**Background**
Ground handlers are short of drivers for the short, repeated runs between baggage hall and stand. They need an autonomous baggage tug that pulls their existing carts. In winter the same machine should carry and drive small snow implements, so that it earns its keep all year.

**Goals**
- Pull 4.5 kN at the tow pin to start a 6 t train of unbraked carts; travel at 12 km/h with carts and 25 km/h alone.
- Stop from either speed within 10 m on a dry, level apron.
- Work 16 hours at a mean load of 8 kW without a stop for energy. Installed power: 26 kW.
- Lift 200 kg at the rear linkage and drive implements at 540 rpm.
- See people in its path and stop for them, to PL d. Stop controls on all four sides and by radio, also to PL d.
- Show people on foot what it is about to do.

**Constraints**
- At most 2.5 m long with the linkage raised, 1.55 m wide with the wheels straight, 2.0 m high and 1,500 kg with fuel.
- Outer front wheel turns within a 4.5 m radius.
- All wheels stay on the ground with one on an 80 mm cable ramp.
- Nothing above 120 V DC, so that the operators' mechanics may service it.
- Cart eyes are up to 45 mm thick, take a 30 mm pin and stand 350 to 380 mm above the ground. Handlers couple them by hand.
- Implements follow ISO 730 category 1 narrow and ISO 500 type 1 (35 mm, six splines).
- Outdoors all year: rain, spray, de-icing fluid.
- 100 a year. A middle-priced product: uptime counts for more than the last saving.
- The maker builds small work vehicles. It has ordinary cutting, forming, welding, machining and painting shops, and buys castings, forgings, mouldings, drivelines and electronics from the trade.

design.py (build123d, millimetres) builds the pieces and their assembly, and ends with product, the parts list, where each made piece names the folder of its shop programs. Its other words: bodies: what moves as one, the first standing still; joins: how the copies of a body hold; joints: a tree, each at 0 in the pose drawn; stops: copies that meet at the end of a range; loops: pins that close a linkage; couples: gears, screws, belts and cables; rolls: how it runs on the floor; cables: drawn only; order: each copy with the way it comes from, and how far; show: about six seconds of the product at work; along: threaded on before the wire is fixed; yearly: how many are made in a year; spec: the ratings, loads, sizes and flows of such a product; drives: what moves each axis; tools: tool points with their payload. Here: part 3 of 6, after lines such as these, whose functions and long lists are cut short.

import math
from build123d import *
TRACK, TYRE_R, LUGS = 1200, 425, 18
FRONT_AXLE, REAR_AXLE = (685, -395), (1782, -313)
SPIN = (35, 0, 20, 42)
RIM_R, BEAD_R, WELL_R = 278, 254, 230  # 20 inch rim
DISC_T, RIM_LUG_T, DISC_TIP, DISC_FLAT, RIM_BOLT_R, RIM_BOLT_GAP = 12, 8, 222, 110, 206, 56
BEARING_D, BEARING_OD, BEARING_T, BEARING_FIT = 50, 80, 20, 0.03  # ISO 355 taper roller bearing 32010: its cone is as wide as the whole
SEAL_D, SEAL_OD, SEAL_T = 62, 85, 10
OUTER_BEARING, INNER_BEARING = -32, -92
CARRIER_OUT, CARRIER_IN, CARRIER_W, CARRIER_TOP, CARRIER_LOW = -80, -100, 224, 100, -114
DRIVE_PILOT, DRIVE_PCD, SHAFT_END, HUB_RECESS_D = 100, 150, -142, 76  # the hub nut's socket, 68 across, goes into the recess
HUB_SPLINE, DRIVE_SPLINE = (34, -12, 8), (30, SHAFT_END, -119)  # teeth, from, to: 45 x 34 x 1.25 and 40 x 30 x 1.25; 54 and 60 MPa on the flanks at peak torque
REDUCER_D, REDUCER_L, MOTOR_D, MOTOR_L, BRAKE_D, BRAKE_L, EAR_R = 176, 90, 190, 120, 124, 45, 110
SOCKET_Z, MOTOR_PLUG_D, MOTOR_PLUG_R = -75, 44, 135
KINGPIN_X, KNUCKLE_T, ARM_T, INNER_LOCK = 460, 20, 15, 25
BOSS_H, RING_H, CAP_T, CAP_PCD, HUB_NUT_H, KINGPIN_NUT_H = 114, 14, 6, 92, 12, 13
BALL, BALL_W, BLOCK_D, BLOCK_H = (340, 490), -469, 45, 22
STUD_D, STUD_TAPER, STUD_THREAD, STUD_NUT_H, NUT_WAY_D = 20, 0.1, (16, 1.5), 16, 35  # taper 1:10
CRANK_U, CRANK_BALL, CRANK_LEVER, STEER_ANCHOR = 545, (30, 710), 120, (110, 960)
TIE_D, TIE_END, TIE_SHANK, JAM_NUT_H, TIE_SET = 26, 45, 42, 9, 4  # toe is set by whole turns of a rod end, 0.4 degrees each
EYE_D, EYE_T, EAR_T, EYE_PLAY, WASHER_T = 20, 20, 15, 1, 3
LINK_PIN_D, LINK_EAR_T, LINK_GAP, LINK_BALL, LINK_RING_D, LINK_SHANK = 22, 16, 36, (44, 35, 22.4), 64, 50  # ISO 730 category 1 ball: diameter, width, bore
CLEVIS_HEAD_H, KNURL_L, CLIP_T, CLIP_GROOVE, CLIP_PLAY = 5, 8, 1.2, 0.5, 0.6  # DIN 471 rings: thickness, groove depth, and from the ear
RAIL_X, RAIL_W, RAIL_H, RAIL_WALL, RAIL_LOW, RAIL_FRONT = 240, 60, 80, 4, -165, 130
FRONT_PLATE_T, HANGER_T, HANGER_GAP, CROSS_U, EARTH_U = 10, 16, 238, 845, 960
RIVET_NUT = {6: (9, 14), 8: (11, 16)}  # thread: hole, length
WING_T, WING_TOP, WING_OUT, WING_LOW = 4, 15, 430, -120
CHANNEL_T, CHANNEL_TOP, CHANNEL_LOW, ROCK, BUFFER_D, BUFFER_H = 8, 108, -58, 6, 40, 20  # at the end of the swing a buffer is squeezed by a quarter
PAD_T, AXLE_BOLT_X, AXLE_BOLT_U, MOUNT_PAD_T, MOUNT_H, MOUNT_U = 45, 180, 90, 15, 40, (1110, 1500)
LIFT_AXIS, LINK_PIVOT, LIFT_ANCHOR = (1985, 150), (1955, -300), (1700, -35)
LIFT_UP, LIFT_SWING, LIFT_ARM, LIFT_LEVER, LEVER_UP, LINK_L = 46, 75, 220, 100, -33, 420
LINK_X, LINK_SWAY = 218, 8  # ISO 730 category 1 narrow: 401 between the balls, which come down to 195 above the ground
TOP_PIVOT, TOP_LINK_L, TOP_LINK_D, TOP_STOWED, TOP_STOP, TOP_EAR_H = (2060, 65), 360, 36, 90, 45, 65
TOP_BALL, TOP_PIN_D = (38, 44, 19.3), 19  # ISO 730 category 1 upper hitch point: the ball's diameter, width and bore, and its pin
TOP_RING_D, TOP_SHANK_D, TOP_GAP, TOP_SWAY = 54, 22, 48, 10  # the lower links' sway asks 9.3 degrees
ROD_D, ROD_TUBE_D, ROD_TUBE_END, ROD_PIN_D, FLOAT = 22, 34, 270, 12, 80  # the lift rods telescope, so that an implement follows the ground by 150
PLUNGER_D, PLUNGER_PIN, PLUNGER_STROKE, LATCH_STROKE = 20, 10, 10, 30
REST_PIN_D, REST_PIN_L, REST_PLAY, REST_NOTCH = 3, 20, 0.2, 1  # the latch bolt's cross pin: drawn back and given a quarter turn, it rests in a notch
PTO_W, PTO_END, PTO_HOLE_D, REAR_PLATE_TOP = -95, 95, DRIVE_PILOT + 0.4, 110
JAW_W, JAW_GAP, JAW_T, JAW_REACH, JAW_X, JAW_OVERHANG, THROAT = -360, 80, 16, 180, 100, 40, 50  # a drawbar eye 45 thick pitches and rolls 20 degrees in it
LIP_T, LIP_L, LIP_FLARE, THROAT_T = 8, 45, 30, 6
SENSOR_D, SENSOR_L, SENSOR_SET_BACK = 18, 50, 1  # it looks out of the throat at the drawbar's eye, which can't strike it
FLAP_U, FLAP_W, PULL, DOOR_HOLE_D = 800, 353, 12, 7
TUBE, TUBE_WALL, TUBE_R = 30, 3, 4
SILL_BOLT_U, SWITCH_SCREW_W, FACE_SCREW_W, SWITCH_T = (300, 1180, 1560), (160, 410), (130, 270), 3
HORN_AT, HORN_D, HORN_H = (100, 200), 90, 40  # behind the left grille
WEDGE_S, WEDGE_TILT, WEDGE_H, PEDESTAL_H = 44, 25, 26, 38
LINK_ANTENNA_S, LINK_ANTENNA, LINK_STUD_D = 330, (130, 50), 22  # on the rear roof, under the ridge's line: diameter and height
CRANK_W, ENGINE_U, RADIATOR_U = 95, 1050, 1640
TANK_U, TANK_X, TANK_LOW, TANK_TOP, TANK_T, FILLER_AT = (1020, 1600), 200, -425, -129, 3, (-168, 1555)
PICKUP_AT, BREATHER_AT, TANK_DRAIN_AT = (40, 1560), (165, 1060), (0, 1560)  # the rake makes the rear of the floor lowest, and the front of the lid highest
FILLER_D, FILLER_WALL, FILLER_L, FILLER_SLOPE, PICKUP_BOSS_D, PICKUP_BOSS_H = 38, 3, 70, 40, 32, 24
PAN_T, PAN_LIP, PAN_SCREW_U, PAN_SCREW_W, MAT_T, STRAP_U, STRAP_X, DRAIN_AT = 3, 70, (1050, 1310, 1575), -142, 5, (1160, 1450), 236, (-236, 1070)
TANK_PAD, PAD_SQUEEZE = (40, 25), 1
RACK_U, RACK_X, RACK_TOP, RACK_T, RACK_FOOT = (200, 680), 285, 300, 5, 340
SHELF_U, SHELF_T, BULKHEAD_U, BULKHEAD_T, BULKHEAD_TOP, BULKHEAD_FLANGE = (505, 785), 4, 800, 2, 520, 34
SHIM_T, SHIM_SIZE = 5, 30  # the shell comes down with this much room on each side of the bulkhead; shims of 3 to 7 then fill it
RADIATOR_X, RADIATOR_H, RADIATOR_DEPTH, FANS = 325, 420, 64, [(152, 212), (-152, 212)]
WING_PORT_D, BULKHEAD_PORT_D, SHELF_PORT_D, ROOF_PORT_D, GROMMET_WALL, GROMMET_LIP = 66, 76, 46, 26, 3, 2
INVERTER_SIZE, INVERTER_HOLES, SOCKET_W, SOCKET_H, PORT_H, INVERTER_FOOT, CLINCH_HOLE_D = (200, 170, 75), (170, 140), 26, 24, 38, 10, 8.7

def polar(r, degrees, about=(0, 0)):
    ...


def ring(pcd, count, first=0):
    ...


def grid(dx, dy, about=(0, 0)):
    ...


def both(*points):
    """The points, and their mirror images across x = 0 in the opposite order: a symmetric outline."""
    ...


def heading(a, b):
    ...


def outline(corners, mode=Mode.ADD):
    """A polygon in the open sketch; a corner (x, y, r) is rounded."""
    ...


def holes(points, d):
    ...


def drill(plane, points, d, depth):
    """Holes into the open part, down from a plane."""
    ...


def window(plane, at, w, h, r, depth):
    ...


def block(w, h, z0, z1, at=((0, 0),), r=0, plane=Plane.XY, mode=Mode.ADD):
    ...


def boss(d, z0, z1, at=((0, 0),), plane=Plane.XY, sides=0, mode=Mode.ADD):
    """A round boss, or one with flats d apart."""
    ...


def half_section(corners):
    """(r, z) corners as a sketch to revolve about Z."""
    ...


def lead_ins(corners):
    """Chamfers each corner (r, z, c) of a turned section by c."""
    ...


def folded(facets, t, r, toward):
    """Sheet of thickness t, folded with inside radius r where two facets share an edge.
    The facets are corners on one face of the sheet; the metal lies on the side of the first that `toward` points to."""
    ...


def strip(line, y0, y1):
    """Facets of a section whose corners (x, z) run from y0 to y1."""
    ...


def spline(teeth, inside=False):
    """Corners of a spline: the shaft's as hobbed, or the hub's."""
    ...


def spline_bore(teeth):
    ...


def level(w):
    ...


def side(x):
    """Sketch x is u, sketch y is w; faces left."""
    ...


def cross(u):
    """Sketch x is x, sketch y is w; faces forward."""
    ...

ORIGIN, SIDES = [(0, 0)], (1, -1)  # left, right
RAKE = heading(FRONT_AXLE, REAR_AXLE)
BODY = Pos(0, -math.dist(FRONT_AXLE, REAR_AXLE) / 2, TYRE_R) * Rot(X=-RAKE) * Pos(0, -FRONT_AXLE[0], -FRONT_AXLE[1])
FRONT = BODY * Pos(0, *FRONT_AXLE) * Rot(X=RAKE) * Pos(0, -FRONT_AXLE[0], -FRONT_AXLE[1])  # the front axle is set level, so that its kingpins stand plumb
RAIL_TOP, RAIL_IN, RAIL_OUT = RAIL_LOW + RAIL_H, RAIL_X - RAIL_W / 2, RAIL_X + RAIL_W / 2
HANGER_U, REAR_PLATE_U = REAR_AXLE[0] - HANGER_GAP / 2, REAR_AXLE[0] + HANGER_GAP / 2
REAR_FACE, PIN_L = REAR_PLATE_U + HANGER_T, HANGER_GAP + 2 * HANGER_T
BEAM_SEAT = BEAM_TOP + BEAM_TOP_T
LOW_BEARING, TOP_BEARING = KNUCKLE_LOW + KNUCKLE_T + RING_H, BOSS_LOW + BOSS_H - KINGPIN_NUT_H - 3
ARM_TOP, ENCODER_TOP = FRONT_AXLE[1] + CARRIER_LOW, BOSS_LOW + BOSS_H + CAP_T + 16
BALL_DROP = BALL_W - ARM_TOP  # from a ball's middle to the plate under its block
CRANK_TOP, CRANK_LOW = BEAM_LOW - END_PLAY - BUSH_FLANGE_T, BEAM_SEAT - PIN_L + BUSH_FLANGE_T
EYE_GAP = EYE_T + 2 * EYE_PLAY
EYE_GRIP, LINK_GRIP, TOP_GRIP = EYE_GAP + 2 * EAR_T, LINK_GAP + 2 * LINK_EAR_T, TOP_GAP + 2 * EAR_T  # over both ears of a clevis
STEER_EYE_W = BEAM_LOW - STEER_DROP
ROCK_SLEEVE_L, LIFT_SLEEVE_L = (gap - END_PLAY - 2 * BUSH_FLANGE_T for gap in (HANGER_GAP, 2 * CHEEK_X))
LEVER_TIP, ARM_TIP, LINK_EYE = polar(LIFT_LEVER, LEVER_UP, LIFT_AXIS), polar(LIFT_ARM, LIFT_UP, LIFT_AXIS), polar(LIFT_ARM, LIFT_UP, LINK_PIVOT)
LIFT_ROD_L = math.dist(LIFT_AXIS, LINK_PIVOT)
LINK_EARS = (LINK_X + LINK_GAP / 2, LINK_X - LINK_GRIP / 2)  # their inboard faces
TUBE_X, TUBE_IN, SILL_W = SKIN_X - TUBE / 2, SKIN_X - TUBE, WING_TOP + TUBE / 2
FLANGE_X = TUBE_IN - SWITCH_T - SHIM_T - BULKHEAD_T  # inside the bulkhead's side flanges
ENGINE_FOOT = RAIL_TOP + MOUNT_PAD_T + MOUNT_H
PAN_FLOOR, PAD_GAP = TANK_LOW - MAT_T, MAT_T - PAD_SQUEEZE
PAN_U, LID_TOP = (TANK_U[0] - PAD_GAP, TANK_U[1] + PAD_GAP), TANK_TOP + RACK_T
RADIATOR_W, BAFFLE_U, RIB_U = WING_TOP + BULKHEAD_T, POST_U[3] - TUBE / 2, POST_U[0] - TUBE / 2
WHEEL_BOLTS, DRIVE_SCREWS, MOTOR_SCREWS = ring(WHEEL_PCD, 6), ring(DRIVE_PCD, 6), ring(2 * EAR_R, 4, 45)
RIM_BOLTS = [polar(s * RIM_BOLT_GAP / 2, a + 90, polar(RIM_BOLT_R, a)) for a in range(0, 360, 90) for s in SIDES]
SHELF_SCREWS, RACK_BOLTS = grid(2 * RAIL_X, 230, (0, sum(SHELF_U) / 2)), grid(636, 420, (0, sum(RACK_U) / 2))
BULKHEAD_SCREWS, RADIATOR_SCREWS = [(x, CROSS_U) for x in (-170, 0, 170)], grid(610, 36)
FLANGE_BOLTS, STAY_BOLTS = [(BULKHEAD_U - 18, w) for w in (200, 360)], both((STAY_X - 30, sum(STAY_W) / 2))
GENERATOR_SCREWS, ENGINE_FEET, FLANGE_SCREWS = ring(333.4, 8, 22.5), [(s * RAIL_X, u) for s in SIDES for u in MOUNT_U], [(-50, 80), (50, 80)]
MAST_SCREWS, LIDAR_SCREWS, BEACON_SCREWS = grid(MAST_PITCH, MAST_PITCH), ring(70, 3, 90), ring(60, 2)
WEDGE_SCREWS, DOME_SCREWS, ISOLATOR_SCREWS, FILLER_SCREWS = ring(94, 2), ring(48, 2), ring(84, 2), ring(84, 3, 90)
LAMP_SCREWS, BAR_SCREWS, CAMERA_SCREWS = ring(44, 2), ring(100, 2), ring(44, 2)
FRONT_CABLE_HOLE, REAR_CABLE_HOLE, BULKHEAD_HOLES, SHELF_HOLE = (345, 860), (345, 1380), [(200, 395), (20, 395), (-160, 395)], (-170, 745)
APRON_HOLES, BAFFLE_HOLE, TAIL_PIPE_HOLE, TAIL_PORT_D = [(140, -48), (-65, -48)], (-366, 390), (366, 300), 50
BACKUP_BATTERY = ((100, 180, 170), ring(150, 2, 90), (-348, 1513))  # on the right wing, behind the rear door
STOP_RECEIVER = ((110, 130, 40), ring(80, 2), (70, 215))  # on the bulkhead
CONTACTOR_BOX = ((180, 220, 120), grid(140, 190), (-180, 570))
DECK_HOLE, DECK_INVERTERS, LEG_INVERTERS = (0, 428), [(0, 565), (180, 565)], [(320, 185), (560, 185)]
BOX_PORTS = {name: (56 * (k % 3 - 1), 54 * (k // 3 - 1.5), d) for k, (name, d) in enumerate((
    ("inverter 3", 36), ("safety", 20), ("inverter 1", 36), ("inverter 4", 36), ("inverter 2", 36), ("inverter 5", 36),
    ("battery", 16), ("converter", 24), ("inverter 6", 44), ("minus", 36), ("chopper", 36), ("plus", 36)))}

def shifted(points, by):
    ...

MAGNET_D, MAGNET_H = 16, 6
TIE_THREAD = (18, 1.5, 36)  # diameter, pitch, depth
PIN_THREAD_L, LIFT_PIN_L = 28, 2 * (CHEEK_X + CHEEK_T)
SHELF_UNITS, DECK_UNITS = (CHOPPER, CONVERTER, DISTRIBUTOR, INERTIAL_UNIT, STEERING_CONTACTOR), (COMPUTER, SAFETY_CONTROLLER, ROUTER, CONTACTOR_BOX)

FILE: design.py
def make_rack():
    x = RACK_X - RACK_T
    with BuildPart() as part:
        add(folded(strip(both((RACK_FOOT, WING_TOP), (x, WING_TOP), (x, RACK_TOP - RACK_T)), *RACK_U), RACK_T, 8, (0, 0, 1)))
        deck = level(RACK_TOP)
        drill(level(WING_TOP + RACK_T), RACK_BOLTS, 9, RACK_T)
        drill(side(RACK_X), [p for at in LEG_INVERTERS for p in grid(*INVERTER_HOLES, at)], CLINCH_HOLE_D, 2 * RACK_X)
        drill(deck, [p for at in DECK_INVERTERS for p in grid(*INVERTER_HOLES[::-1], at)], CLINCH_HOLE_D, RACK_T)
        drill(deck, [p for size, screws, at in DECK_UNITS for p in shifted(screws, at)], 6.6, RACK_T)
        window(deck, DECK_HOLE, 420, 52, 20, RACK_T)
    return part.part


def make_bulkhead():
    """Flanged on top and at both sides, where it is screwed to the switch plates over shims."""
    u, x, wide, low, relief = BULKHEAD_U, RAIL_IN - 5, FLANGE_X, 110, 10
    half = [(x, RAIL_TOP), (x, RAIL_TOP + 20), (RAIL_OUT - 6, RAIL_TOP + 20), (RAIL_OUT - 6, low), (wide, low), (wide, BULKHEAD_TOP - relief), (wide - relief, BULKHEAD_TOP)]
    wall = [(a, u, w) for a, w in both(*half)]
    foot = both((x, u, RAIL_TOP), (x, CROSS_U + 22, RAIL_TOP))
    flanges = [[a, b, (b[0], u - BULKHEAD_FLANGE, b[2]), (a[0], u - BULKHEAD_FLANGE, a[2])] for a, b in (wall[4:6], wall[6:8], wall[8:10])]
    with BuildPart() as part:
        add(folded([wall, foot, *flanges], BULKHEAD_T, BULKHEAD_T, (0, 1, 0)))
        drill(level(RAIL_TOP + BULKHEAD_T), BULKHEAD_SCREWS, 9, BULKHEAD_T)
        drill(cross(u), BULKHEAD_HOLES, BULKHEAD_PORT_D, BULKHEAD_T)
        drill(side(TUBE_IN), FLANGE_BOLTS, 8, 2 * TUBE_IN)
        drill(cross(u), shifted(*STOP_RECEIVER[1:]), 6.6, BULKHEAD_T)
    return part.part


def make_flange_shim():
    """Slotted, so that it goes in from the front door over a screw that is already started."""
    with BuildPart() as part:
        with BuildSketch():
            RectangleRounded(SHIM_SIZE, SHIM_SIZE, 3)
            with Locations((SHIM_SIZE / 2, 0)):
                SlotCenterToCenter(SHIM_SIZE, DOOR_HOLE_D, mode=Mode.SUBTRACT)
        extrude(amount=SHIM_T)
    return part.part


def make_radiator_apron():
    """Clamped under the radiator, it shuts the way back between the wings; the filler's hose passes its notch."""
    u, x, low, notch = RADIATOR_U - RADIATOR_DEPTH / 2, RAIL_OUT - 4, LID_TOP + 2, FILLER_AT[0] + 33
    edge = [(x, WING_TOP), (x, RAIL_TOP + 2), (RAIL_IN - 2, RAIL_TOP + 2), (RAIL_IN - 2, low), (notch, low), (notch, -35), (2 - RAIL_IN, -35), (2 - RAIL_IN, RAIL_TOP + 2), (-x, RAIL_TOP + 2), (-x, WING_TOP)]
    flange = both((x, u - 8, WING_TOP), (x, u, WING_TOP), (RADIATOR_X, u, WING_TOP), (RADIATOR_X, u + RADIATOR_DEPTH, WING_TOP))
    with BuildPart() as part:
        add(folded([flange, [(a, u - 8, w) for a, w in edge]], BULKHEAD_T, BULKHEAD_T, (0, 0, 1)))
        drill(level(RADIATOR_W), shifted(RADIATOR_SCREWS, (0, RADIATOR_U)), 9, BULKHEAD_T)
        drill(cross(u - 8 - BULKHEAD_T), APRON_HOLES, BULKHEAD_PORT_D, BULKHEAD_T)
    return part.part


# ---------------------------------------------------------------- Bought: wheels and drives
def either_side(corners):
    """A section's corners, and their mirror images across z = 0."""
    return corners + [(p[0], -p[1], *p[2:]) for p in reversed(corners)]


def make_tyre():
    ribs = [(290, 88), (292, 92), (298, 94), (302, 92), (330, 101, 70), (346, 98.8), (348, 101), (352, 101), (354, 97.6)]  # the rim guard, and the ring under the lugs
    wall = [(BEAD_R, 46), (BEAD_R, 63), (272, 68), *ribs, (380, 94), (392, 70), (398, 36)]
    liner = [(BEAD_R, 46), (278, 50), (296, 74), (335, 84), (366, 76), (378, 40)]
    bar = [(-88, -12), (-68, -20), (-20, 28), (6, 68), (14, 106), (-12, 106), (-20, 74), (-42, 40)]  # a lug: round the tyre, across it
    crown = [(382, -30), (430, -30), (430, 10), (420, 66), (404, 101), (362, 101), (360, 88), (375, 80), (384, 40)]
    with BuildPart() as lug:
        with BuildSketch(cross(-340)):
            outline(bar)
        extrude(amount=100)
        with BuildSketch(Plane.YZ):
            outline([(-r, z) for r, z in crown])
        extrude(amount=100, both=True, mode=Mode.INTERSECT)
        Cylinder(TYRE_R, 300, mode=Mode.INTERSECT)
    other = lug.part.mirror(Plane.XY).rotate(Axis.Z, 180 / LUGS)
    with BuildPart() as part:
        revolve(half_section(either_side(wall) + either_side(liner)[-2:0:-1]))
        add([shape.rotate(Axis.Z, (k + 0.75) * 360 / LUGS) for shape in (lug.part, other) for k in range(LUGS)], clean=False)
    return part.part


def make_rim():
    seen = [(RIM_R, 82), (270, 82, 4), (263, 75, 4), (BEAD_R - 4, 72, 7), (BEAD_R - 4, 44, 5), (WELL_R, 30, 10)]
    hidden = [(WELL_R + 4, 28), (BEAD_R, 42), (BEAD_R, 66), (266, 70), (274, 77), (RIM_R, 77)]
    with BuildPart() as part:
        revolve(half_section(either_side(seen) + either_side(hidden[::-1])[::-1]))
        with BuildSketch(level(-RIM_LUG_T)):
            with PolarLocations(RIM_BOLT_R + 7, 4):
                RectangleRounded(60, DISC_FLAT, 10)
            Circle(WELL_R + 2, mode=Mode.INTERSECT)
        extrude(amount=RIM_LUG_T)
        boss(16, -RIM_LUG_T - 8, -RIM_LUG_T, RIM_BOLTS, sides=6)
        drill(Plane.XY, RIM_BOLTS, 10, RIM_LUG_T + 8)
        boss(9, 0, 36, plane=Plane((*polar(WELL_R + 12, 135), 35), z_dir=(*polar(-1, 135), 0.7)))  # valve
    return part.part


def make_bearing_cup():
    with BuildPart() as part:
        revolve(lead_ins([(32, 0), (BEARING_OD / 2, 0, 1), (BEARING_OD / 2, 15.5), (36, 15.5)]))
    return part.part


def make_bearing_cone():
    """With its rollers."""
    with BuildPart() as part:
        revolve(lead_ins([(BEARING_D / 2, 0, 0.5), (30, 0), (30, 1), (32.24, 1), (35.98, 15.5), (33, 15.5), (33, BEARING_T), (BEARING_D / 2, BEARING_T, 1)]))
    return part.part


def make_seal():
    with BuildPart() as part:
        revolve(lead_ins([(SEAL_D / 2, 2), (SEAL_D / 2 + 3, 2), (SEAL_D / 2 + 3, 0), (SEAL_OD / 2 + 0.1, 0, 0.5), (SEAL_OD / 2 + 0.1, SEAL_T), (SEAL_D / 2, SEAL_T)]))
    return part.part


def lock_nut(d, outside, height):
    with BuildPart() as part:
        revolve(lead_ins([(d / 2, 0), (outside / 2, 0, 1), (outside / 2, height, 2), (d / 2, height)]))
        block(5, 5, 0, height, ring(outside, 4), mode=Mode.SUBTRACT)
    return part.part


def make_reducer_case():
    """z = 0 is its output flange; the motor sits at -REDUCER_L."""
    r, pilot = REDUCER_D / 2, DRIVE_PILOT / 2 - 0.02
    with BuildPart() as part:
        revolve(lead_ins([(36, 6), (pilot, 6, 1), (pilot, 0), (r, 0, 2), (r, -REDUCER_L), (55, -REDUCER_L, 1), (55, 6 - REDUCER_L), (15.05, 6 - REDUCER_L), (15.05, -76), (67, -76), (67, -46), (33.05, -46), (33.05, 0), (36, 0)]))
        for a in (45, 135):
            with BuildSketch(level(-REDUCER_L)):
                SlotCenterToCenter(2 * EAR_R, 24, rotation=a)
                Circle(r - 10, mode=Mode.SUBTRACT)
            extrude(amount=18)
        drill(Plane.XY, DRIVE_SCREWS, 12, 24)
        drill(level(18 - REDUCER_L), MOTOR_SCREWS, 10, 18)
    return part.part


PLANET_CARRIER = [(33, -46.1), (66, -46.1), (66, -75), (13, -75), (13, -55), (0, -55)]


def make_reducer_output():
    """Its face stands 2 off the hub shaft's collar."""
    bore = spline_bore(DRIVE_SPLINE[0])
    with BuildPart() as part:
        revolve(lead_ins([(0, -44), (bore, -44), (bore, 1, 0.5), (33, 1), *PLANET_CARRIER]))
        with BuildSketch(level(-44)):
            outline(spline(DRIVE_SPLINE[0], inside=True))
        extrude(amount=45, mode=Mode.SUBTRACT)
    return part.part


def make_pto_stub():
    """ISO 500 type 1: 35 mm, six splines, and the groove for the drive shaft's locking pin."""
    with BuildPart() as part:
        revolve(lead_ins([(0, PTO_END), (14.5, PTO_END, 1), (14.5, 19), (17.5, 19), (17.5, 1), (33, 1), *PLANET_CARRIER]))
        with BuildSketch(level(19)):
            with PolarLocations(14, 6):
                Rectangle(8, 8.7)
            Circle(17.5, mode=Mode.INTERSECT)
        extrude(amount=PTO_END - 23)
        with Locations((0, 0, PTO_END - 38)):
            Torus(29.4 / 2 + 6.8, 6.8, mode=Mode.SUBTRACT)
    return part.part


def make_pto_cap():
    """Pushed into the rear plate's bore while no drive shaft is on."""
    r, face = PTO_HOLE_D / 2 + 0.3, HANGER_T
    with BuildPart() as part:
        revolve(lead_ins([(r - 3, face - 8), (r, face - 8, 1), (r, face), (r + 5, face), (r + 5, face + 3), (28, face + 3), (26, PTO_END + 9, 3), (0, PTO_END + 9), (0, PTO_END + 6),
                          (23, PTO_END + 6), (25, face), (r - 3, face)]))
    return part.part


def make_reducer_sun():
    with BuildPart() as part:
        revolve(half_section([(0, -56), (12, -56), (12, -75.5), (15, -75.5), (15, -84), (0, -84)]))
        boss(19, -84, -60, mode=Mode.SUBTRACT)
        block(3, 6, -84, -60, [(10, 0)], mode=Mode.SUBTRACT)
    return part.part


def motor_stator(angled):
    """z = 0 is its flange."""
    r = MOTOR_D / 2
    with BuildPart() as part:
        revolve(lead_ins([(12.55, 4), (54.98, 4, 1), (54.98, 0), (r, 0), (r, -MOTOR_L, 5), (12.55, -MOTOR_L), (12.55, 14 - MOTOR_L), (56, 14 - MOTOR_L), (56, -14), (12.55, -14)]))
        for z in range(-108, -24, 12):
            revolve(half_section([(r - 6, z), (r + 1, z), (r + 1, z + 5), (r - 6, z + 5)]), mode=Mode.SUBTRACT)
        for a in (45, 135):
            with BuildSketch():
                SlotCenterToCenter(2 * EAR_R, 24, rotation=a)
                Circle(r - 10, mode=Mode.SUBTRACT)
            extrude(amount=-12)
        drill(Plane.XY, MOTOR_SCREWS, 11, 12)
        block(50, 30, SOCKET_Z - 20, SOCKET_Z + 20, [(0, r + 3)], r=4)  # keyed socket for power, brake and encoder
        if angled:
            boss(MOTOR_PLUG_D, -r - 18, -MOTOR_PLUG_R - 15, [(0, SOCKET_Z)], Plane.XZ)
    return part.part


def make_motor_rotor():
    tail = -MOTOR_L - BRAKE_L
    with BuildPart() as part:
        revolve(lead_ins([(0, 29), (9.5, 29, 0.5), (9.5, 6), (12.5, 6), (12.5, -16), (55, -16), (55, 16 - MOTOR_L), (12.5, 16 - MOTOR_L), (12.5, tail), (0, tail)]))
        block(3, 6, 8, 28, [(9.9, 0)])  # key
    return part.part


def make_brake_coil():
    r, z = BRAKE_D / 2, -MOTOR_L
    with BuildPart() as part:
        revolve(lead_ins([(52, z), (r, z), (r, z - BRAKE_L, 3), (14, z - BRAKE_L), (14, z - 10), (52, z - 10)]))
        block(12, 32, z - 24, z - 16, [(0, -r - 14)], r=4)  # hand release, which latches open for towing
    return part.part

def make_brake_disc():
    with BuildPart() as part:
        revolve(half_section([(12.5, -MOTOR_L - 0.3), (50, -MOTOR_L - 0.3), (50, -MOTOR_L - 9.7), (12.5, -MOTOR_L - 9.7)]))
    return part.part


def make_motor_encoder():
    z = -MOTOR_L - BRAKE_L
    with BuildPart() as part:
        revolve(lead_ins([(14, z), (30, z), (30, z - 15, 2), (0, z - 15), (0, z - 1.5), (14, z - 1.5)]))
    return part.part


def make_steering_encoder():
    with BuildPart() as part:
        boss(18, -CAP_T, 0)
        boss(36, 0, 16, sides=6)
    return part.part


def make_ball_housing():
    """The ball's middle at the origin, its stud toward -z, the shank along x."""
    with BuildPart() as part:
        revolve(lead_ins([(0, 22), (28, 22, 1), (28, 17), (21, 17), (21, -15, 2), (0, -15)]))
        boss(24, 15, TIE_END, plane=Plane.YZ, sides=6)
        boss(TIE_THREAD[0], TIE_END, TIE_END + TIE_SHANK, plane=Plane.YZ)
        Sphere(15.05, mode=Mode.SUBTRACT)
        boss(STUD_D + 4, -15, 0, mode=Mode.SUBTRACT)
    return part.part


STUD_SEAT, STUD_END = 2 - BALL_DROP, -BALL_DROP - STUD_NUT_H - 4  # where its thread begins and ends


def make_ball_stud():
    r, top, thread = STUD_D / 2, BLOCK_H - BALL_DROP, STUD_THREAD[0] / 2
    with BuildPart() as part:
        Sphere(15)
        revolve(lead_ins([(0, 0), (r, 0), (r, top), (r - STUD_TAPER / 2 * (top - STUD_SEAT), STUD_SEAT), (thread, STUD_SEAT), (thread, STUD_END, 1), (0, STUD_END)]))
    return part.part


def eye(x, toward, bore, width):
    """An eye with a plain bearing about Z at x, and its neck."""
    boss(2 * bore, -width / 2, width / 2, [(x, 0)])
    block(46, 24, -EYE_T / 2, EYE_T / 2, [(x + toward * 23, 0)])
    drill(level(width / 2), [(x, 0)], bore, width)


def actuator_case(shortest, bore, width):
    """The rear eye at the origin, the rod along x, the motor beside it."""
    with BuildPart() as part:
        eye(0, 1, bore, width)
        block(120, 54, 38, 80, [(32, 0)], r=26, plane=Plane.YZ)
        boss(54, 80, shortest - 48, plane=Plane.YZ)
        boss(52, 80, 190, [(64, 0)], plane=Plane.YZ)
        boss(25.1, 60, shortest, plane=Plane.YZ, mode=Mode.SUBTRACT)
    return part.part


def actuator_rod(shortest, bore, width):
    """Its eye at the origin."""
    with BuildPart() as part:
        eye(0, -1, bore, width)
        boss(25, 60 - shortest, -46, plane=Plane.YZ)
    return part.part


def ball_ring(x, d=LINK_RING_D, ball=LINK_BALL):
    """Into the open part: the ring round a hitch ball at x."""
    boss(d, -EYE_T / 2, EYE_T / 2, [(x, 0)])
    with Locations((x, 0)):
        Sphere(ball[0] / 2 + 0.05, mode=Mode.SUBTRACT)


def make_ball_end():
    with BuildPart() as part:
        block(LINK_SHANK, LINK_BALL[0], -EYE_T / 2, EYE_T / 2, [(LINK_SHANK / 2, 0)])
        ball_ring(0)
    return part.part


def make_link_ball():
    d, width, bore = LINK_BALL
    with BuildPart() as part:
        Sphere(d / 2)
        Box(d, d, width, mode=Mode.INTERSECT)
        drill(level(width / 2), ORIGIN, bore, width)
    return part.part


ROD_PIN_AT = ROD_TUBE_END - 25  # from the fork's eye, while the rod carries


def make_lift_rod():
    """The fork's eye at the origin. It hangs by the end of its slot on the slider's cross pin, and is free to rise."""
    half, throat = EYE_GRIP / 2, 78
    with BuildPart() as part:
        boss(44, -half, half)
        block(throat + 18, 44, -half, half, [(throat / 2 + 9, 0)])
        block(2 * throat, 50, -EYE_GAP / 2, EYE_GAP / 2, mode=Mode.SUBTRACT)
        drill(level(half), ORIGIN, EYE_D, EYE_GRIP)
        boss(ROD_TUBE_D, throat, ROD_TUBE_END, plane=Plane.YZ)
        boss(ROD_D + 0.1, throat + 18, ROD_TUBE_END, plane=Plane.YZ, mode=Mode.SUBTRACT)
        with BuildSketch():
            with Locations((ROD_PIN_AT - FLOAT / 2, 0)):
                SlotCenterToCenter(FLOAT, ROD_PIN_D + 0.1)
        extrude(amount=ROD_TUBE_D, both=True, mode=Mode.SUBTRACT)
    return part.part


def make_lift_rod_slider():
    """Its hexagon sleeve sets the rod's length, to level an implement."""
    with BuildPart() as part:
        boss(ROD_D, ROD_PIN_AT - 60, LIFT_ROD_L - LINK_RING_D / 2 + 4, plane=Plane.YZ)
        boss(ROD_PIN_D, -ROD_TUBE_D / 2, ROD_TUBE_D / 2, [(ROD_PIN_AT, 0)])
        boss(30, ROD_TUBE_END + FLOAT, LIFT_ROD_L - 40, plane=Plane.YZ, sides=6)
        ball_ring(LIFT_ROD_L)
    return part.part


def make_top_link():
    with BuildPart() as part:
        boss(TOP_SHANK_D, TOP_RING_D / 2 - 4, TOP_LINK_L - TOP_RING_D / 2 + 4, plane=Plane.YZ)
        boss(TOP_LINK_D, 100, TOP_LINK_L - 100, plane=Plane.YZ)
        for x in (0, TOP_LINK_L):
            ball_ring(x, TOP_RING_D, TOP_BALL)
    return part.part


def make_top_link_ball():
    """Its collars let the ring swing 15 degrees."""
    d, width, bore = TOP_BALL
    with BuildPart() as part:
        Sphere(d / 2)
        boss(26, -width / 2, width / 2)
        drill(level(width / 2), ORIGIN, bore, width)
    return part.part


def plunger_top(stroke):
    return EAR_T + stroke + 7


def plunger_body(stroke):
    """z = 0 is the ear's inner face."""
    top = plunger_top(stroke)
    with BuildPart() as part:
        boss(PLUNGER_D, 0, EAR_T)
        boss(22, EAR_T, top, sides=6)
        drill(level(top), [(0, 0)], PLUNGER_PIN + 0.1, top)
    return part.part


def plunger_pin(stroke):
    r, top = PLUNGER_PIN / 2, plunger_top(stroke)
    with BuildPart() as part:
        revolve(half_section([(0, -stroke), (r, -stroke, r - 0.5), (r, top), (9, top), (9, top + 12), (15, top + 16), (15, top + 24, 2), (0, top + 24)]))
    return part.part


def make_latch_body():
    top, width = plunger_top(LATCH_STROKE), REST_PIN_D + REST_PLAY
    with BuildPart() as part:
        add(plunger_body(LATCH_STROKE))
        block(2 * PLUNGER_D, width, top - LATCH_STROKE, top, mode=Mode.SUBTRACT)  # the cross pin's slot
        block(width, 2 * PLUNGER_D, top - REST_NOTCH, top, mode=Mode.SUBTRACT)  # its rest
    return part.part


def make_latch_bolt():
    with BuildPart() as part:
        add(plunger_pin(LATCH_STROKE))
        boss(REST_PIN_D, -REST_PIN_L / 2, REST_PIN_L / 2, [(0, plunger_top(LATCH_STROKE) - LATCH_STROKE + REST_PLAY + REST_PIN_D / 2)], Plane.YZ)
    return part.part


def make_grease_nipple():
    with BuildPart() as part:
        revolve(half_section([(1, -5.5), (3, -5.5), (3, 0), (2.2, 0), (2.2, 6), (3.25, 8), (2, 10.5), (1, 10.5)]))
        boss(7, 0, 3, sides=6)
    return part.part


def make_buffer():
    with BuildPart() as part:
        boss(BUFFER_D, 0, BUFFER_H)
        boss(8, -20, 0)
    return part.part


# ---------------------------------------------------------------- Bought: power unit
def make_engine_mount():
    with BuildPart() as part:
        boss(50, 0, MOUNT_H)
        boss(10, -12, 0)
        drill(level(MOUNT_H), [(0, 0)], 10, 16)
    return part.part


MANIFOLD_X, MANIFOLD_AT = 190, (1305, 300)


def make_engine():
    """Four cylinders, flywheel forward, in chassis sizes."""
    mid = ENGINE_U + 270
    with BuildPart() as part:
        block(250, 380, -100, 10, [(0, mid)], r=30)  # sump
        block(280, 420, 10, 290, [(0, mid)], r=15)  # block
        block(220, 400, 290, 400, [(0, mid)], r=12)  # head
        block(140, 380, 400, 465, [(0, mid)], r=35)  # valve cover
        boss(356, 0, -62, [(0, CRANK_W)], cross(ENGINE_U))  # SAE 5 flywheel housing
        boss(130, 0, -28, [(0, CRANK_W), (0, 280)], cross(mid + 210))  # pulleys
        block(200, 130, -MANIFOLD_X, MANIFOLD_X, [(MANIFOLD_AT[0], MANIFOLD_AT[1] + 35)], r=20, plane=Plane.YZ)  # manifolds
        block(50, 150, 100, 220, [(-160, mid)], r=10)  # injection pump with its stop valve
        for u in MOUNT_U:
            block(2 * RAIL_X + 50, 56, ENGINE_FOOT, ENGINE_FOOT + 12, [(0, u)], r=10)
        drill(level(ENGINE_FOOT + 12), ENGINE_FEET, 11, 12)
        drill(cross(ENGINE_U), [(0, CRANK_W)], 314, 8)
        drill(cross(ENGINE_U), shifted(GENERATOR_SCREWS, (0, CRANK_W)), 10, 24)
        for x in (MANIFOLD_X, 20 - MANIFOLD_X):
            drill(side(x), shifted(FLANGE_SCREWS, MANIFOLD_AT), 8, 20)
    return part.part


def make_generator():
    with BuildPart() as part:
        revolve(lead_ins([(0, -6), (156.9, -6, 1), (156.9, 0), (178, 0), (178, 14), (148, 14), (148, 165, 12), (0, 165)]))
        for z in range(30, 145, 16):
            revolve(half_section([(140, z), (149, z), (149, z + 7), (140, z + 7)]), mode=Mode.SUBTRACT)
        block(110, 50, 50, 140, [(0, 160)], r=6)
        drill(level(14), GENERATOR_SCREWS, 11, 14)
    return part.part


def canister(d, length):
    """A drum on a flange plate at z = 0, along x."""
    with BuildPart() as part:
        block(140, 130, 0, 8, [(0, 35)], r=10)
        boss(50, 8, 30)
        boss(d, -length / 2, length / 2, [(0, 20 + d / 2)], Plane.YZ)
        drill(level(8), FLANGE_SCREWS, 9, 8)
    return part.part


WATER_OUT, WATER_BACK = (-250, -106, 95), (-250, -46, 230)  # the inverters' circuit: the pump's outlet, the return


def make_radiator():
    """Two guarded fans on a full shroud behind; in front, a second core with its pump for the inverters."""
    with BuildPart() as part:
        block(2 * RADIATOR_X, RADIATOR_DEPTH, 0, 45, r=8)
        block(2 * RADIATOR_X, 44, 45, RADIATOR_H - 40)
        block(2 * RADIATOR_X, RADIATOR_DEPTH, RADIATOR_H - 40, RADIATOR_H, r=8)
        boss(44, RADIATOR_H, RADIATOR_H + 12, [(-250, 0)])
        block(580, 24, 60, 260, [(0, -34)])
        boss(30, 260, 275, [(-270, -37)])
        boss(50, -WATER_BACK[1], -WATER_OUT[1], [WATER_OUT[::2]], Plane.XZ)
        block(620, 23, 48, RADIATOR_H - 43, [(0, 33.5)])
        boss(296, -45, -70, FANS, Plane.XZ)
        boss(280, -35, -70, FANS, Plane.XZ, mode=Mode.SUBTRACT)
        boss(100, -35, -85, FANS, Plane.XZ)
        with BuildSketch(Plane.XZ.offset(-70)):
            with Locations(*FANS):
                for r in range(148, 55, -12):
                    Circle(r)
                    Circle(r - 3, mode=Mode.SUBTRACT)
                for a in (45, 135):
                    Rectangle(292, 4, rotation=a)
        extrude(amount=-3)
        drill(level(20), RADIATOR_SCREWS, 8, 20)
    return part.part


FILLER_THREAD = (48, 2, 14, 30)  # diameter, pitch, from, to
FILLER_TAIL = Pos(0, 0, -32) * Rot(Z=-52) * Rot(X=117)


def make_fuel_filler():
    """z = 0 is the cover's inner face."""
    with BuildPart() as part:
        boss(100, -10, 0)
        boss(FILLER_THREAD[0], -55, FILLER_THREAD[3])
        boss(FILLER_D, 0, FILLER_L, plane=Plane(FILLER_TAIL))
        boss(40, -48, FILLER_THREAD[3], mode=Mode.SUBTRACT)
        boss(FILLER_D - 2 * FILLER_WALL, 0, FILLER_L, plane=Plane(FILLER_TAIL), mode=Mode.SUBTRACT)
        drill(Plane.XY, FILLER_SCREWS, 5, 10)
    return part.part


def make_drain_valve():
    """z = 0 is the pan's underside."""
    with BuildPart() as part:
        boss(24, 0, 18, sides=6)
        boss(20, 18, 30)
        boss(16, -16, 0)
        boss(12, -34, -16)
    return part.part


def make_filler_cap():
    with BuildPart() as part:
        boss(62, -16, 12, sides=12)
        boss(FILLER_THREAD[0], -16, 0, mode=Mode.SUBTRACT)
    return part.part


def make_tank_breather():
    with BuildPart() as part:
        boss(24, 0, 18, sides=6)
        boss(16, -12, 0)
        boss(8, -12, 12, mode=Mode.SUBTRACT)
        drill(Plane.XZ.offset(-12), [(0, 9)], 5, -12)
    return part.part


def make_tank_plug():
    with BuildPart() as part:
        boss(21, 0, 3)
        boss(17, 3, 9, sides=6)
        boss(16, -12, 0)
    return part.part


def make_fuel_pickup():
    with BuildPart() as part:
        boss(24, 0, 18, sides=6)
        boss(16, -22, 0)
        boss(10, TANK_LOW - TANK_TOP - PICKUP_BOSS_H + 10, -22)
    return part.part


# ---------------------------------------------------------------- Bought: electrics and sensors
def port_height(d):
    return min(PORT_H, d + 2)


def unit(size, screws, d=6, fins=0, foot=0, ports=None):
    """A cased unit with round plugs or a row of keyed sockets on its top, and tapped holes underneath or plain ones in its feet."""
    w, length, h = size
    with BuildPart() as part:
        block(w, length, 0, h, r=6)
        if fins:
            block(w / fins / 2, length, h - 18, h, [((k - (fins - 1) / 2) * (w - 30) / fins, 0) for k in range(fins)], mode=Mode.SUBTRACT)
        if ports:
            for x, y, across in ports.values():
                boss(across, h - 18, h + port_height(across), [(x, y)])
        else:
            block(w * 0.8, SOCKET_W, h - 18, h + SOCKET_H, [(0, -length / 4)], r=3)
        if foot:
            block(31, 31, foot, h + SOCKET_H, screws, mode=Mode.SUBTRACT)
        drill(level(2 * d + 2), screws, 7 if foot else d, 2 * d + 2)
    return part.part


def make_contactor_box():
    """Its fuses lie under a lid that faces the right front door."""
    w, length, h = CONTACTOR_BOX[0]
    with BuildPart() as part:
        add(unit(*CONTACTOR_BOX[:2], ports=BOX_PORTS))
        block(length - 24, h - 24, -w / 2 - 8, -w / 2, [(0, h / 2)], 8, Plane.YZ)
        boss(12, -w / 2 - 14, -w / 2 - 8, grid(length - 48, h - 48, (0, h / 2)), Plane.YZ)
    return part.part


def make_button_head():
    """z = 0 is the panel's face."""
    with BuildPart() as part:
        with BuildSketch(Plane.XZ):
            with BuildLine():
                Polyline((42, 26), (42, 22), (20, 22), (20, 0), (11, 0), (11, -16), (0, -16), (0, 54))
                TangentArc((0, 54), (42, 26), tangent=(1, 0))
            make_face()
        revolve()
    return part.part


def make_contact_block():
    with BuildPart() as part:
        block(40, 30, -42, 0, r=3)
        drill(Plane.XY, [(0, 0)], 22, 16)
    return part.part


def make_drawbar_sensor():
    """z = 0 is the throat's back; its plug is on top."""
    with BuildPart() as part:
        boss(SENSOR_D, SENSOR_SET_BACK - THROAT_T, SENSOR_L)
        boss(14, SENSOR_L, SENSOR_L + SOCKET_H)
    return part.part


def make_horn():
    with BuildPart() as part:
        revolve(half_section([(0, 0), (18, 0), (18, 16), (HORN_D / 2, 22), (HORN_D / 2, HORN_H, 4), (0, HORN_H)]))
        block(16, 20, 2, 20, [(24, 0)], r=2)  # keyed socket
        drill(level(15), ORIGIN, 8, 15)
    return part.part


def make_key_switch():
    """z = 0 is the panel's face."""
    with BuildPart() as part:
        boss(22, -16, 0)
        boss(30, 0, 9)
        block(4, 20, 9, 27, r=1.5)
    return part.part


def make_charging_socket():
    """z = 0 is the panel's face."""
    with BuildPart() as part:
        boss(22, -SWITCH_T - 42, 0)
        boss(30, 0, 14)
    return part.part


def make_isolator():
    """z = 0 is the panel's back."""
    with BuildPart() as part:
        block(100, 64, -55, 0, r=10)
        boss(29, 0, 24)
        block(28, 8, 24, 31)
        drill(Plane.XY, ISOLATOR_SCREWS, 5, 12)
    return part.part


def make_flap_catch():
    with BuildPart() as part:
        boss(25, 0, TUBE)
        drill(level(12), [(0, 0)], 6, 12)
    return part.part


def lamp_body(w, h, depth, screws):
    with BuildPart() as part:
        block(w, h, 0, depth, r=6)
        block(w - 8, h - 8, depth - 4, depth, r=4, mode=Mode.SUBTRACT)
        boss(9, -w / 2 - 4, w / 2 + 4, [(0, depth - 16)], Plane.YZ, sides=6)  # heads of its side screws
        drill(level(12), screws, 5, 12)
    return part.part


def lamp_lens(w, h, depth, columns, rows):
    with BuildPart() as part:
        block(w - 8, h - 8, depth - 4, depth, r=4)
        spots = [((i - (columns - 1) / 2) * (w - 12) / columns, (j - (rows - 1) / 2) * (h - 12) / rows) for i in range(columns) for j in range(rows)]
        boss(min((w - 12) / columns, (h - 12) / rows) - 2, depth, depth + 1.5, spots)
    return part.part


def make_camera_body():
    with BuildPart() as part:
        block(58, 48, 0, 34, r=8)
        boss(56, 34, 53, sides=8)
        boss(40, 44, 53, mode=Mode.SUBTRACT)
        drill(level(14), CAMERA_SCREWS, 5, 14)
    return part.part


def make_camera_lens():
    with BuildPart() as part:
        boss(40, 44, 48)
    return part.part


def make_lidar_body():
    with BuildPart() as part:
        revolve(lead_ins([(0, 0), (50, 0), (50, 20), (40, 20), (40, 86), (50, 86), (50, 95, 2), (0, 95)]))
        drill(level(12), LIDAR_SCREWS, 6, 12)
    return part.part


def make_lidar_window():
    with BuildPart() as part:
        revolve(half_section([(46, 20), (49.5, 20), (49.5, 86), (46, 86)]))
    return part.part


def make_dome_body():
    with BuildPart() as part:
        block(65, 65, 0, 22, r=8)
        revolve(half_section([(0, 22), (31, 22), (23, 36), (0, 36)]))
        drill(level(10), DOME_SCREWS, 4, 10)
    return part.part


def make_dome_glass():
    with BuildPart() as part:
        with Locations((0, 0, 36)):
            Sphere(21, arc_size1=0, align=(Align.CENTER, Align.CENTER, Align.MIN))
    return part.part


def make_beacon_base():
    with BuildPart() as part:
        revolve(half_section([(0, 4), (20, 4), (20, 0), (45, 0), (45, 26, 3), (0, 26)]))
        drill(level(12), BEACON_SCREWS, 5, 12)
    return part.part


def make_beacon_lens():
    with BuildPart() as part:
        revolve(half_section([(38, 26), (43, 26), (42, 50), (40.5, 51), (39, 92, 6), (0, 92), (0, 89), (36, 89)]))
    return part.part


def make_antenna():
    with BuildPart() as part:
        revolve(half_section([(0, 0), (78, 0), (78, 6, 3), (45, 22, 60), (0, 24)]))
        boss(30, -PEDESTAL_H, 0)
        drill(level(16 - PEDESTAL_H), [(0, 0)], 8, 16)
    return part.part


def make_link_antenna():
    """Its leads leave by its hollow stud."""
    r, h = LINK_ANTENNA[0] / 2, LINK_ANTENNA[1]
    with BuildPart() as part:
        revolve(half_section([(0, 0), (r, 0), (r, 8), (r - 8, h, 20), (0, h)]))
        boss(LINK_STUD_D, -16, 0)
        drill(Plane.XY, ORIGIN, 16, 16)
    return part.part


def grommet(port, t):
    """z = 0 is the sheet's top, from where its tapered nose is pushed through."""
    r, bore, head, nose = port / 2, port / 2 - GROMMET_WALL, port / 2 + GROMMET_WALL, -t - GROMMET_WALL
    with BuildPart() as part:
        revolve(half_section([(bore, GROMMET_LIP, 1), (head, GROMMET_LIP, 1), (head, 0), (r, 0), (r, -t), (r + 0.8, -t), (r - 1, nose), (bore, nose, 1)]))
    return part.part


def make_harness_saddle():
    with BuildPart() as part:
        block(30, 16, -14, 0, r=3)
        drill(Plane.XY, [(0, 0)], 6, 12)
    return part.part


# ---------------------------------------------------------------- Standard fasteners
HEX = {8: (13, 5.3, 6.8, 9.2), 10: (16, 6.4, 8.4, 11.4), 12: (18, 7.5), 16: (24, 10, 13, STUD_NUT_H), 5: (8, 3.5, 4.7, 6.2)}  # flats, head, nut, nut with insert
SOCKET = {3: (5.5, 2.5), 4: (7, 3), 5: (8.5, 4), 6: (10, 5), 8: (13, 6), 10: (16, 8), 12: (18, 10)}  # head, key
BUTTON = {5: (9.5, 2.75, 3), 6: (10.5, 3.3, 4), 8: (14, 4.4, 5), 10: (17.5, 5.5, 6)}  # head, height, key


def shank(d, length):
    revolve(lead_ins([(0, 0), (d / 2, 0), (d / 2, -length, min(0.6, 0.12 * d)), (0, -length)]))


def hex_bolt(d, length):
    with BuildPart() as part:
        shank(d, length)
        boss(HEX[d][0], 0, HEX[d][1], sides=6)
    return part.part


def make_wheel_bolt():
    with BuildPart() as part:
        shank(14, 30)
        revolve(half_section([(0, 0), (14, 0), (14, 4), (10.5, 7), (0, 7)]))
        boss(19, 7, 19, sides=6)
    return part.part


def cap_screw(d, length):
    with BuildPart() as part:
        shank(d, length)
        boss(SOCKET[d][0], 0, d)
        boss(SOCKET[d][1], 0.45 * d, d, sides=6, mode=Mode.SUBTRACT)
    return part.part


def button_screw(d, length):
    head, height, flats = BUTTON[d]
    with BuildPart() as part:
        shank(d, length)
        revolve(half_section([(0, 0), (head / 2, 0), (head / 2, 0.15 * height), (0.45 * head, 0.45 * height), (0.23 * head, height), (0, height)]))
        boss(flats * 0.9, 0.4 * height, height, sides=6, mode=Mode.SUBTRACT)
    return part.part


def insert_nut(d):
    flats, _, height, total = HEX[d]
    with BuildPart() as part:
        boss(flats, 0, height, sides=6)
        boss(0.88 * flats, height, total)
        drill(level(total), [(0, 0)], d, total)
    return part.part


def clevis_pin(d, grip):
    """z = 0 is under its head. Its knurled neck is driven into the first ear, so that it can't turn and wear the ears."""
    r, neck, root, top = d / 2 - 0.025, d / 2 + 0.02, d / 2 - CLIP_GROOVE, -grip - CLIP_PLAY
    low = top - CLIP_T - 0.1
    with BuildPart() as part:
        revolve(lead_ins([(0, low - 5), (r, low - 5, 1.5), (r, low), (root, low), (root, top), (r, top), (r, -KNURL_L - 1), (neck, -KNURL_L), (neck, 0),
                          (0.75 * d, 0), (0.75 * d, CLEVIS_HEAD_H, 1), (0, CLEVIS_HEAD_H)]))
    return part.part


def circlip(d):
    r = d / 2 - CLIP_GROOVE
    with BuildPart() as part:
        with BuildSketch():
            with Locations((-0.5, 0)):
                Circle(r + 2.1)
            with Locations(*[polar(r + 2, a) for a in (-16, 16)]):
                Circle(2.1)
            holes([polar(r + 2, a) for a in (-16, 16)], 2)
            holes(ORIGIN, 2 * r)
            with Locations((r, 0)):
                Rectangle(10, 2.4, mode=Mode.SUBTRACT)
        extrude(amount=CLIP_T)
    return part.part


def dowel(d, length):
    with BuildPart() as part:
        revolve(lead_ins([(0, 0), (d / 2, 0, 0.5), (d / 2, length, 0.5), (0, length)]))
    return part.part


def standoff(length):
    with BuildPart() as part:
        boss(4.2, 0, length)
        drill(level(length), [(0, 0)], 3, length)
    return part.part


def make_magnet():
    with BuildPart() as part:
        boss(MAGNET_D - 0.1, 0, MAGNET_H)
    return part.part


def thin_nut(d, flats, height):
    with BuildPart() as part:
        boss(flats, 0, height, sides=6)
        drill(level(height), [(0, 0)], d, height)
    return part.part


def washer(bore, outside, t=WASHER_T):
    with BuildPart() as part:
        boss(outside, 0, t)
        drill(level(t), [(0, 0)], bore, t)
    return part.part


def rivet_nut(d, wall):  # as set; its thin head sinks flush into the hole's edge and isn't drawn
    hole, length = RIVET_NUT[d]
    with BuildPart() as part:
        boss(hole, -length, 0)
        boss(hole + 3, -wall - 2, -wall)
        drill(Plane.XY, [(0, 0)], d, length)
        drill(Plane.XY, [(0, 0)], d + 0.6, wall + 2)
    return part.part


def make_clinch_nut():
    with BuildPart() as part:
        revolve(half_section([(3, -0.9), (CLINCH_HOLE_D / 2, -0.9), (CLINCH_HOLE_D / 2, 0), (5.5, 0), (5.5, 4), (3, 4)]))
    return part.part


def make_clinch_stud():
    with BuildPart() as part:
        revolve(lead_ins([(0, 0), (2.5, 0), (2.5, 16, 0.6), (0, 16)]))
    return part.part


def make_tray_vent():
    with BuildPart() as part:
        boss(12, -8, 0)
        boss(17, 0, 7, sides=6)
    return part.part


def make_gland():
    with BuildPart() as part:
        revolve(half_section([(0, -8), (6, -8), (6, 5.5), (8.4, 5.5), (8.4, 16), (6, 22), (0, 22)]))
        boss(15, 0, 3.5, sides=6)
        drill(level(22), [(0, 0)], 6.5, 30)
    return part.part


# ---------------------------------------------------------------- Places
FLIP = Rot(X=180)


def on(plane, frame=BODY):
    return frame * Location(plane)


def at(frame, points, z=0, flip=False):
    """Places on a frame's plane at z; a screw there points down, or up if flipped."""
    return [frame * Pos(x, y, z) * (FLIP if flip else Pos()) for x, y in points]


def plates(x, t):
    """A flat piece drawn in (u, w), on the left and on the right."""
    return [on(side(x)), on(side(-x - t))]


def outward(x, points, inward=False):
    """Places on both flanks that face out, or in."""
    return [p for s in SIDES for p in at(on(side(s * x)), points, flip=(s < 0) != inward)]


def swung(frame, pivot, angle):
    return frame * Pos(*pivot) * Rot(Z=angle)


def mirrored(s, p):
    return (s * p[0], *p[1:])


CORNERS = [on(Plane((s * TRACK / 2, *axle), x_dir=(0, s, 0), z_dir=(s, 0, 0)), frame) for axle, frame in ((FRONT_AXLE, FRONT), (REAR_AXLE, BODY)) for s in SIDES]
WHEELS = [c * Rot(Z=a) for c, a in zip(CORNERS, SPIN)]
TYRES = [c * Rot(Z=s * rake) * (FLIP if s > 0 else Pos()) for c, s, rake in zip(CORNERS, SIDES * 2, (0, 0, RAKE, RAKE))]
PTO = on(Plane((0, REAR_PLATE_U, PTO_W), x_dir=(-1, 0, 0), z_dir=(0, 1, 0)))
REDUCERS = [c * Pos(0, 0, CARRIER_IN) for c in CORNERS] + [PTO]
SUNS = [r * Rot(Z=a) for r, a in zip(REDUCERS, (-90, 90, 0, 0, 0))]
MOTORS = [s * Pos(0, 0, -REDUCER_L) for s in SUNS]
KINGPINS = [FRONT * Pos(s * KINGPIN_X, FRONT_AXLE[0]) * Rot(Z=90 - 90 * s) for s in SIDES]
BEARINGS = [p for c in CORNERS for p in (c * Pos(0, 0, OUTER_BEARING - BEARING_T), c * Pos(0, 0, INNER_BEARING + BEARING_T) * FLIP)]
BEARINGS += [p for k in KINGPINS for p in (k * Pos(0, 0, TOP_BEARING - BEARING_T), k * Pos(0, 0, LOW_BEARING + BEARING_T) * FLIP)]
SEALS = [c * Pos(0, 0, OUTER_BEARING + 1) for c in CORNERS] + [k * Pos(0, 0, LOW_BEARING - 1) * FLIP for k in KINGPINS]
BEAM_AT, CRANK = FRONT * Pos(0, FRONT_AXLE[0]), FRONT * Pos(0, CRANK_U)
BLOCKS = [FRONT * Pos(*mirrored(s, BALL), ARM_TOP) for s in SIDES] + at(FRONT, both(CRANK_BALL), BALL_W + BALL_DROP, True)
TIE_ENDS = [swung(on(level(BALL_W), FRONT), mirrored(s, a), heading(mirrored(s, a), mirrored(s, b))) * turn for a, b, turn in ((BALL, CRANK_BALL, Pos()), (CRANK_BALL, BALL, FLIP)) for s in SIDES]
STEER_RAM = swung(on(level(STEER_EYE_W), FRONT), STEER_ANCHOR, heading(STEER_ANCHOR, (CRANK_LEVER, CRANK_U))) * FLIP
LIFT_RAM = swung(on(side(LINK_X)), LIFT_ANCHOR, heading(LIFT_ANCHOR, LEVER_TIP))
AXLE = BODY * Pos(0, *REAR_AXLE)
ROCK_AXIS, LIFT_TUBE = AXLE * Rot(X=-90), on(side(0)) * Pos(*LIFT_AXIS)
BUSHES = [CRANK * Pos(0, 0, CRANK_TOP), CRANK * Pos(0, 0, CRANK_LOW) * FLIP]
BUSHES += [f * turn * Pos(0, 0, length / 2) for f, length in ((ROCK_AXIS, ROCK_SLEEVE_L), (LIFT_TUBE, LIFT_SLEEVE_L)) for turn in (Pos(), FLIP)]
SLEEVES = [CRANK * Pos(0, 0, (CRANK_TOP + CRANK_LOW) / 2) * Rot(Z=-90), ROCK_AXIS * Rot(Z=90), LIFT_TUBE * Rot(Z=120)]  # their middles, x toward the grease nipple
PIN_CAPS = [CRANK * Pos(0, 0, BEAM_SEAT), ROCK_AXIS * FLIP * Pos(0, 0, PIN_L / 2), *outward(LIFT_PIN_L / 2, [LIFT_AXIS])]
THRUST_CAP = CRANK * Pos(0, 0, BEAM_SEAT - PIN_L) * FLIP
LINKS = [swung(on(side(s * LINK_X)), LINK_PIVOT, LIFT_UP) for s in SIDES]
BALL_ENDS = [p for link in LINKS for p in (link, swung(link, (LINK_L, 0), 180))]
LIFT_RODS = [swung(on(side(s * LINK_X)), LINK_EYE, heading(LINK_EYE, ARM_TIP)) for s in SIDES]
EYE_PINS = at(FRONT, [STEER_ANCHOR, (CRANK_LEVER, CRANK_U)], STEER_EYE_W + EYE_GRIP / 2) + outward(LINK_X + EYE_GRIP / 2, [LINK_EYE])
TOP_LINK, TOP_PIN = swung(on(side(0)), TOP_PIVOT, TOP_STOWED), on(side(TOP_GRIP / 2)) * Pos(*TOP_PIVOT)
LINK_PINS = at(on(side(LINK_EARS[1])), [LIFT_ANCHOR], flip=True) + at(on(side(LINK_X + LINK_GRIP / 2)), [LEVER_TIP]) + outward(LINK_X + LINK_GRIP / 2, [LINK_PIVOT, ARM_TIP])
EYE_CLIPS, LINK_CLIPS, TOP_CLIPS = ([p * Pos(0, 0, -grip - CLIP_PLAY - CLIP_T - 0.05) for p in pins] for pins, grip in ((EYE_PINS, EYE_GRIP), (LINK_PINS, LINK_GRIP), ([TOP_PIN], TOP_GRIP)))
JAW = on(cross(REAR_FACE + JAW_T)) * Pos(0, JAW_W)
MOUTH = BODY * Pos(0, REAR_FACE + JAW_T, JAW_W) * Rot(X=RAKE) * Pos(0, JAW_REACH)  # level, on the tow pin's axis
LIPS = [MOUTH * Rot(Y=a) * Pos(0, JAW_OVERHANG + LIP_T * math.sin(math.radians(LIP_FLARE)), JAW_GAP / 2) * Rot(X=LIP_FLARE) for a in (0, 180)]
TOW_PIN = MOUTH * Pos(0, 0, JAW_GAP / 2 + JAW_T)
FILLER_NECK, DRAIN = BODY * Pos(*FILLER_AT, LID_TOP) * Rot(X=FILLER_SLOPE - 90), BODY * Pos(*DRAIN_AT, PAN_FLOOR - PAN_T) * FLIP
STRAP_PADS = [p for u in STRAP_U for p in [swung(on(level(LID_TOP - PAD_SQUEEZE)), (s * (TANK_X - 14), u), 90) for s in SIDES] + outward(TANK_X, [(u, LID_TOP - 25)])]
TANK_BOSSES = at(BODY, [PICKUP_AT, BREATHER_AT], LID_TOP) + at(BODY, [TANK_DRAIN_AT], TANK_LOW, True)
END_PADS = [p for u in (PAN_U[0] + MAT_T, PAN_U[1]) for p in at(on(cross(u)), both((TANK_X - 40, PAN_FLOOR + 45)))]
RADIATOR = BODY * Pos(0, RADIATOR_U, RADIATOR_W)
GENERATOR = on(cross(ENGINE_U)) * Pos(0, CRANK_W)
CANISTERS = [on(Plane((s * MANIFOLD_X, *MANIFOLD_AT), x_dir=(0, s, 0), z_dir=(s, 0, 0))) for s in SIDES]
SHELF, DECK = on(level(RAIL_TOP + SHELF_T)), on(level(RACK_TOP))
BACKUP, RECEIVER = BODY * Pos(*BACKUP_BATTERY[2], WING_TOP), on(cross(BULKHEAD_U)) * Pos(*STOP_RECEIVER[2])
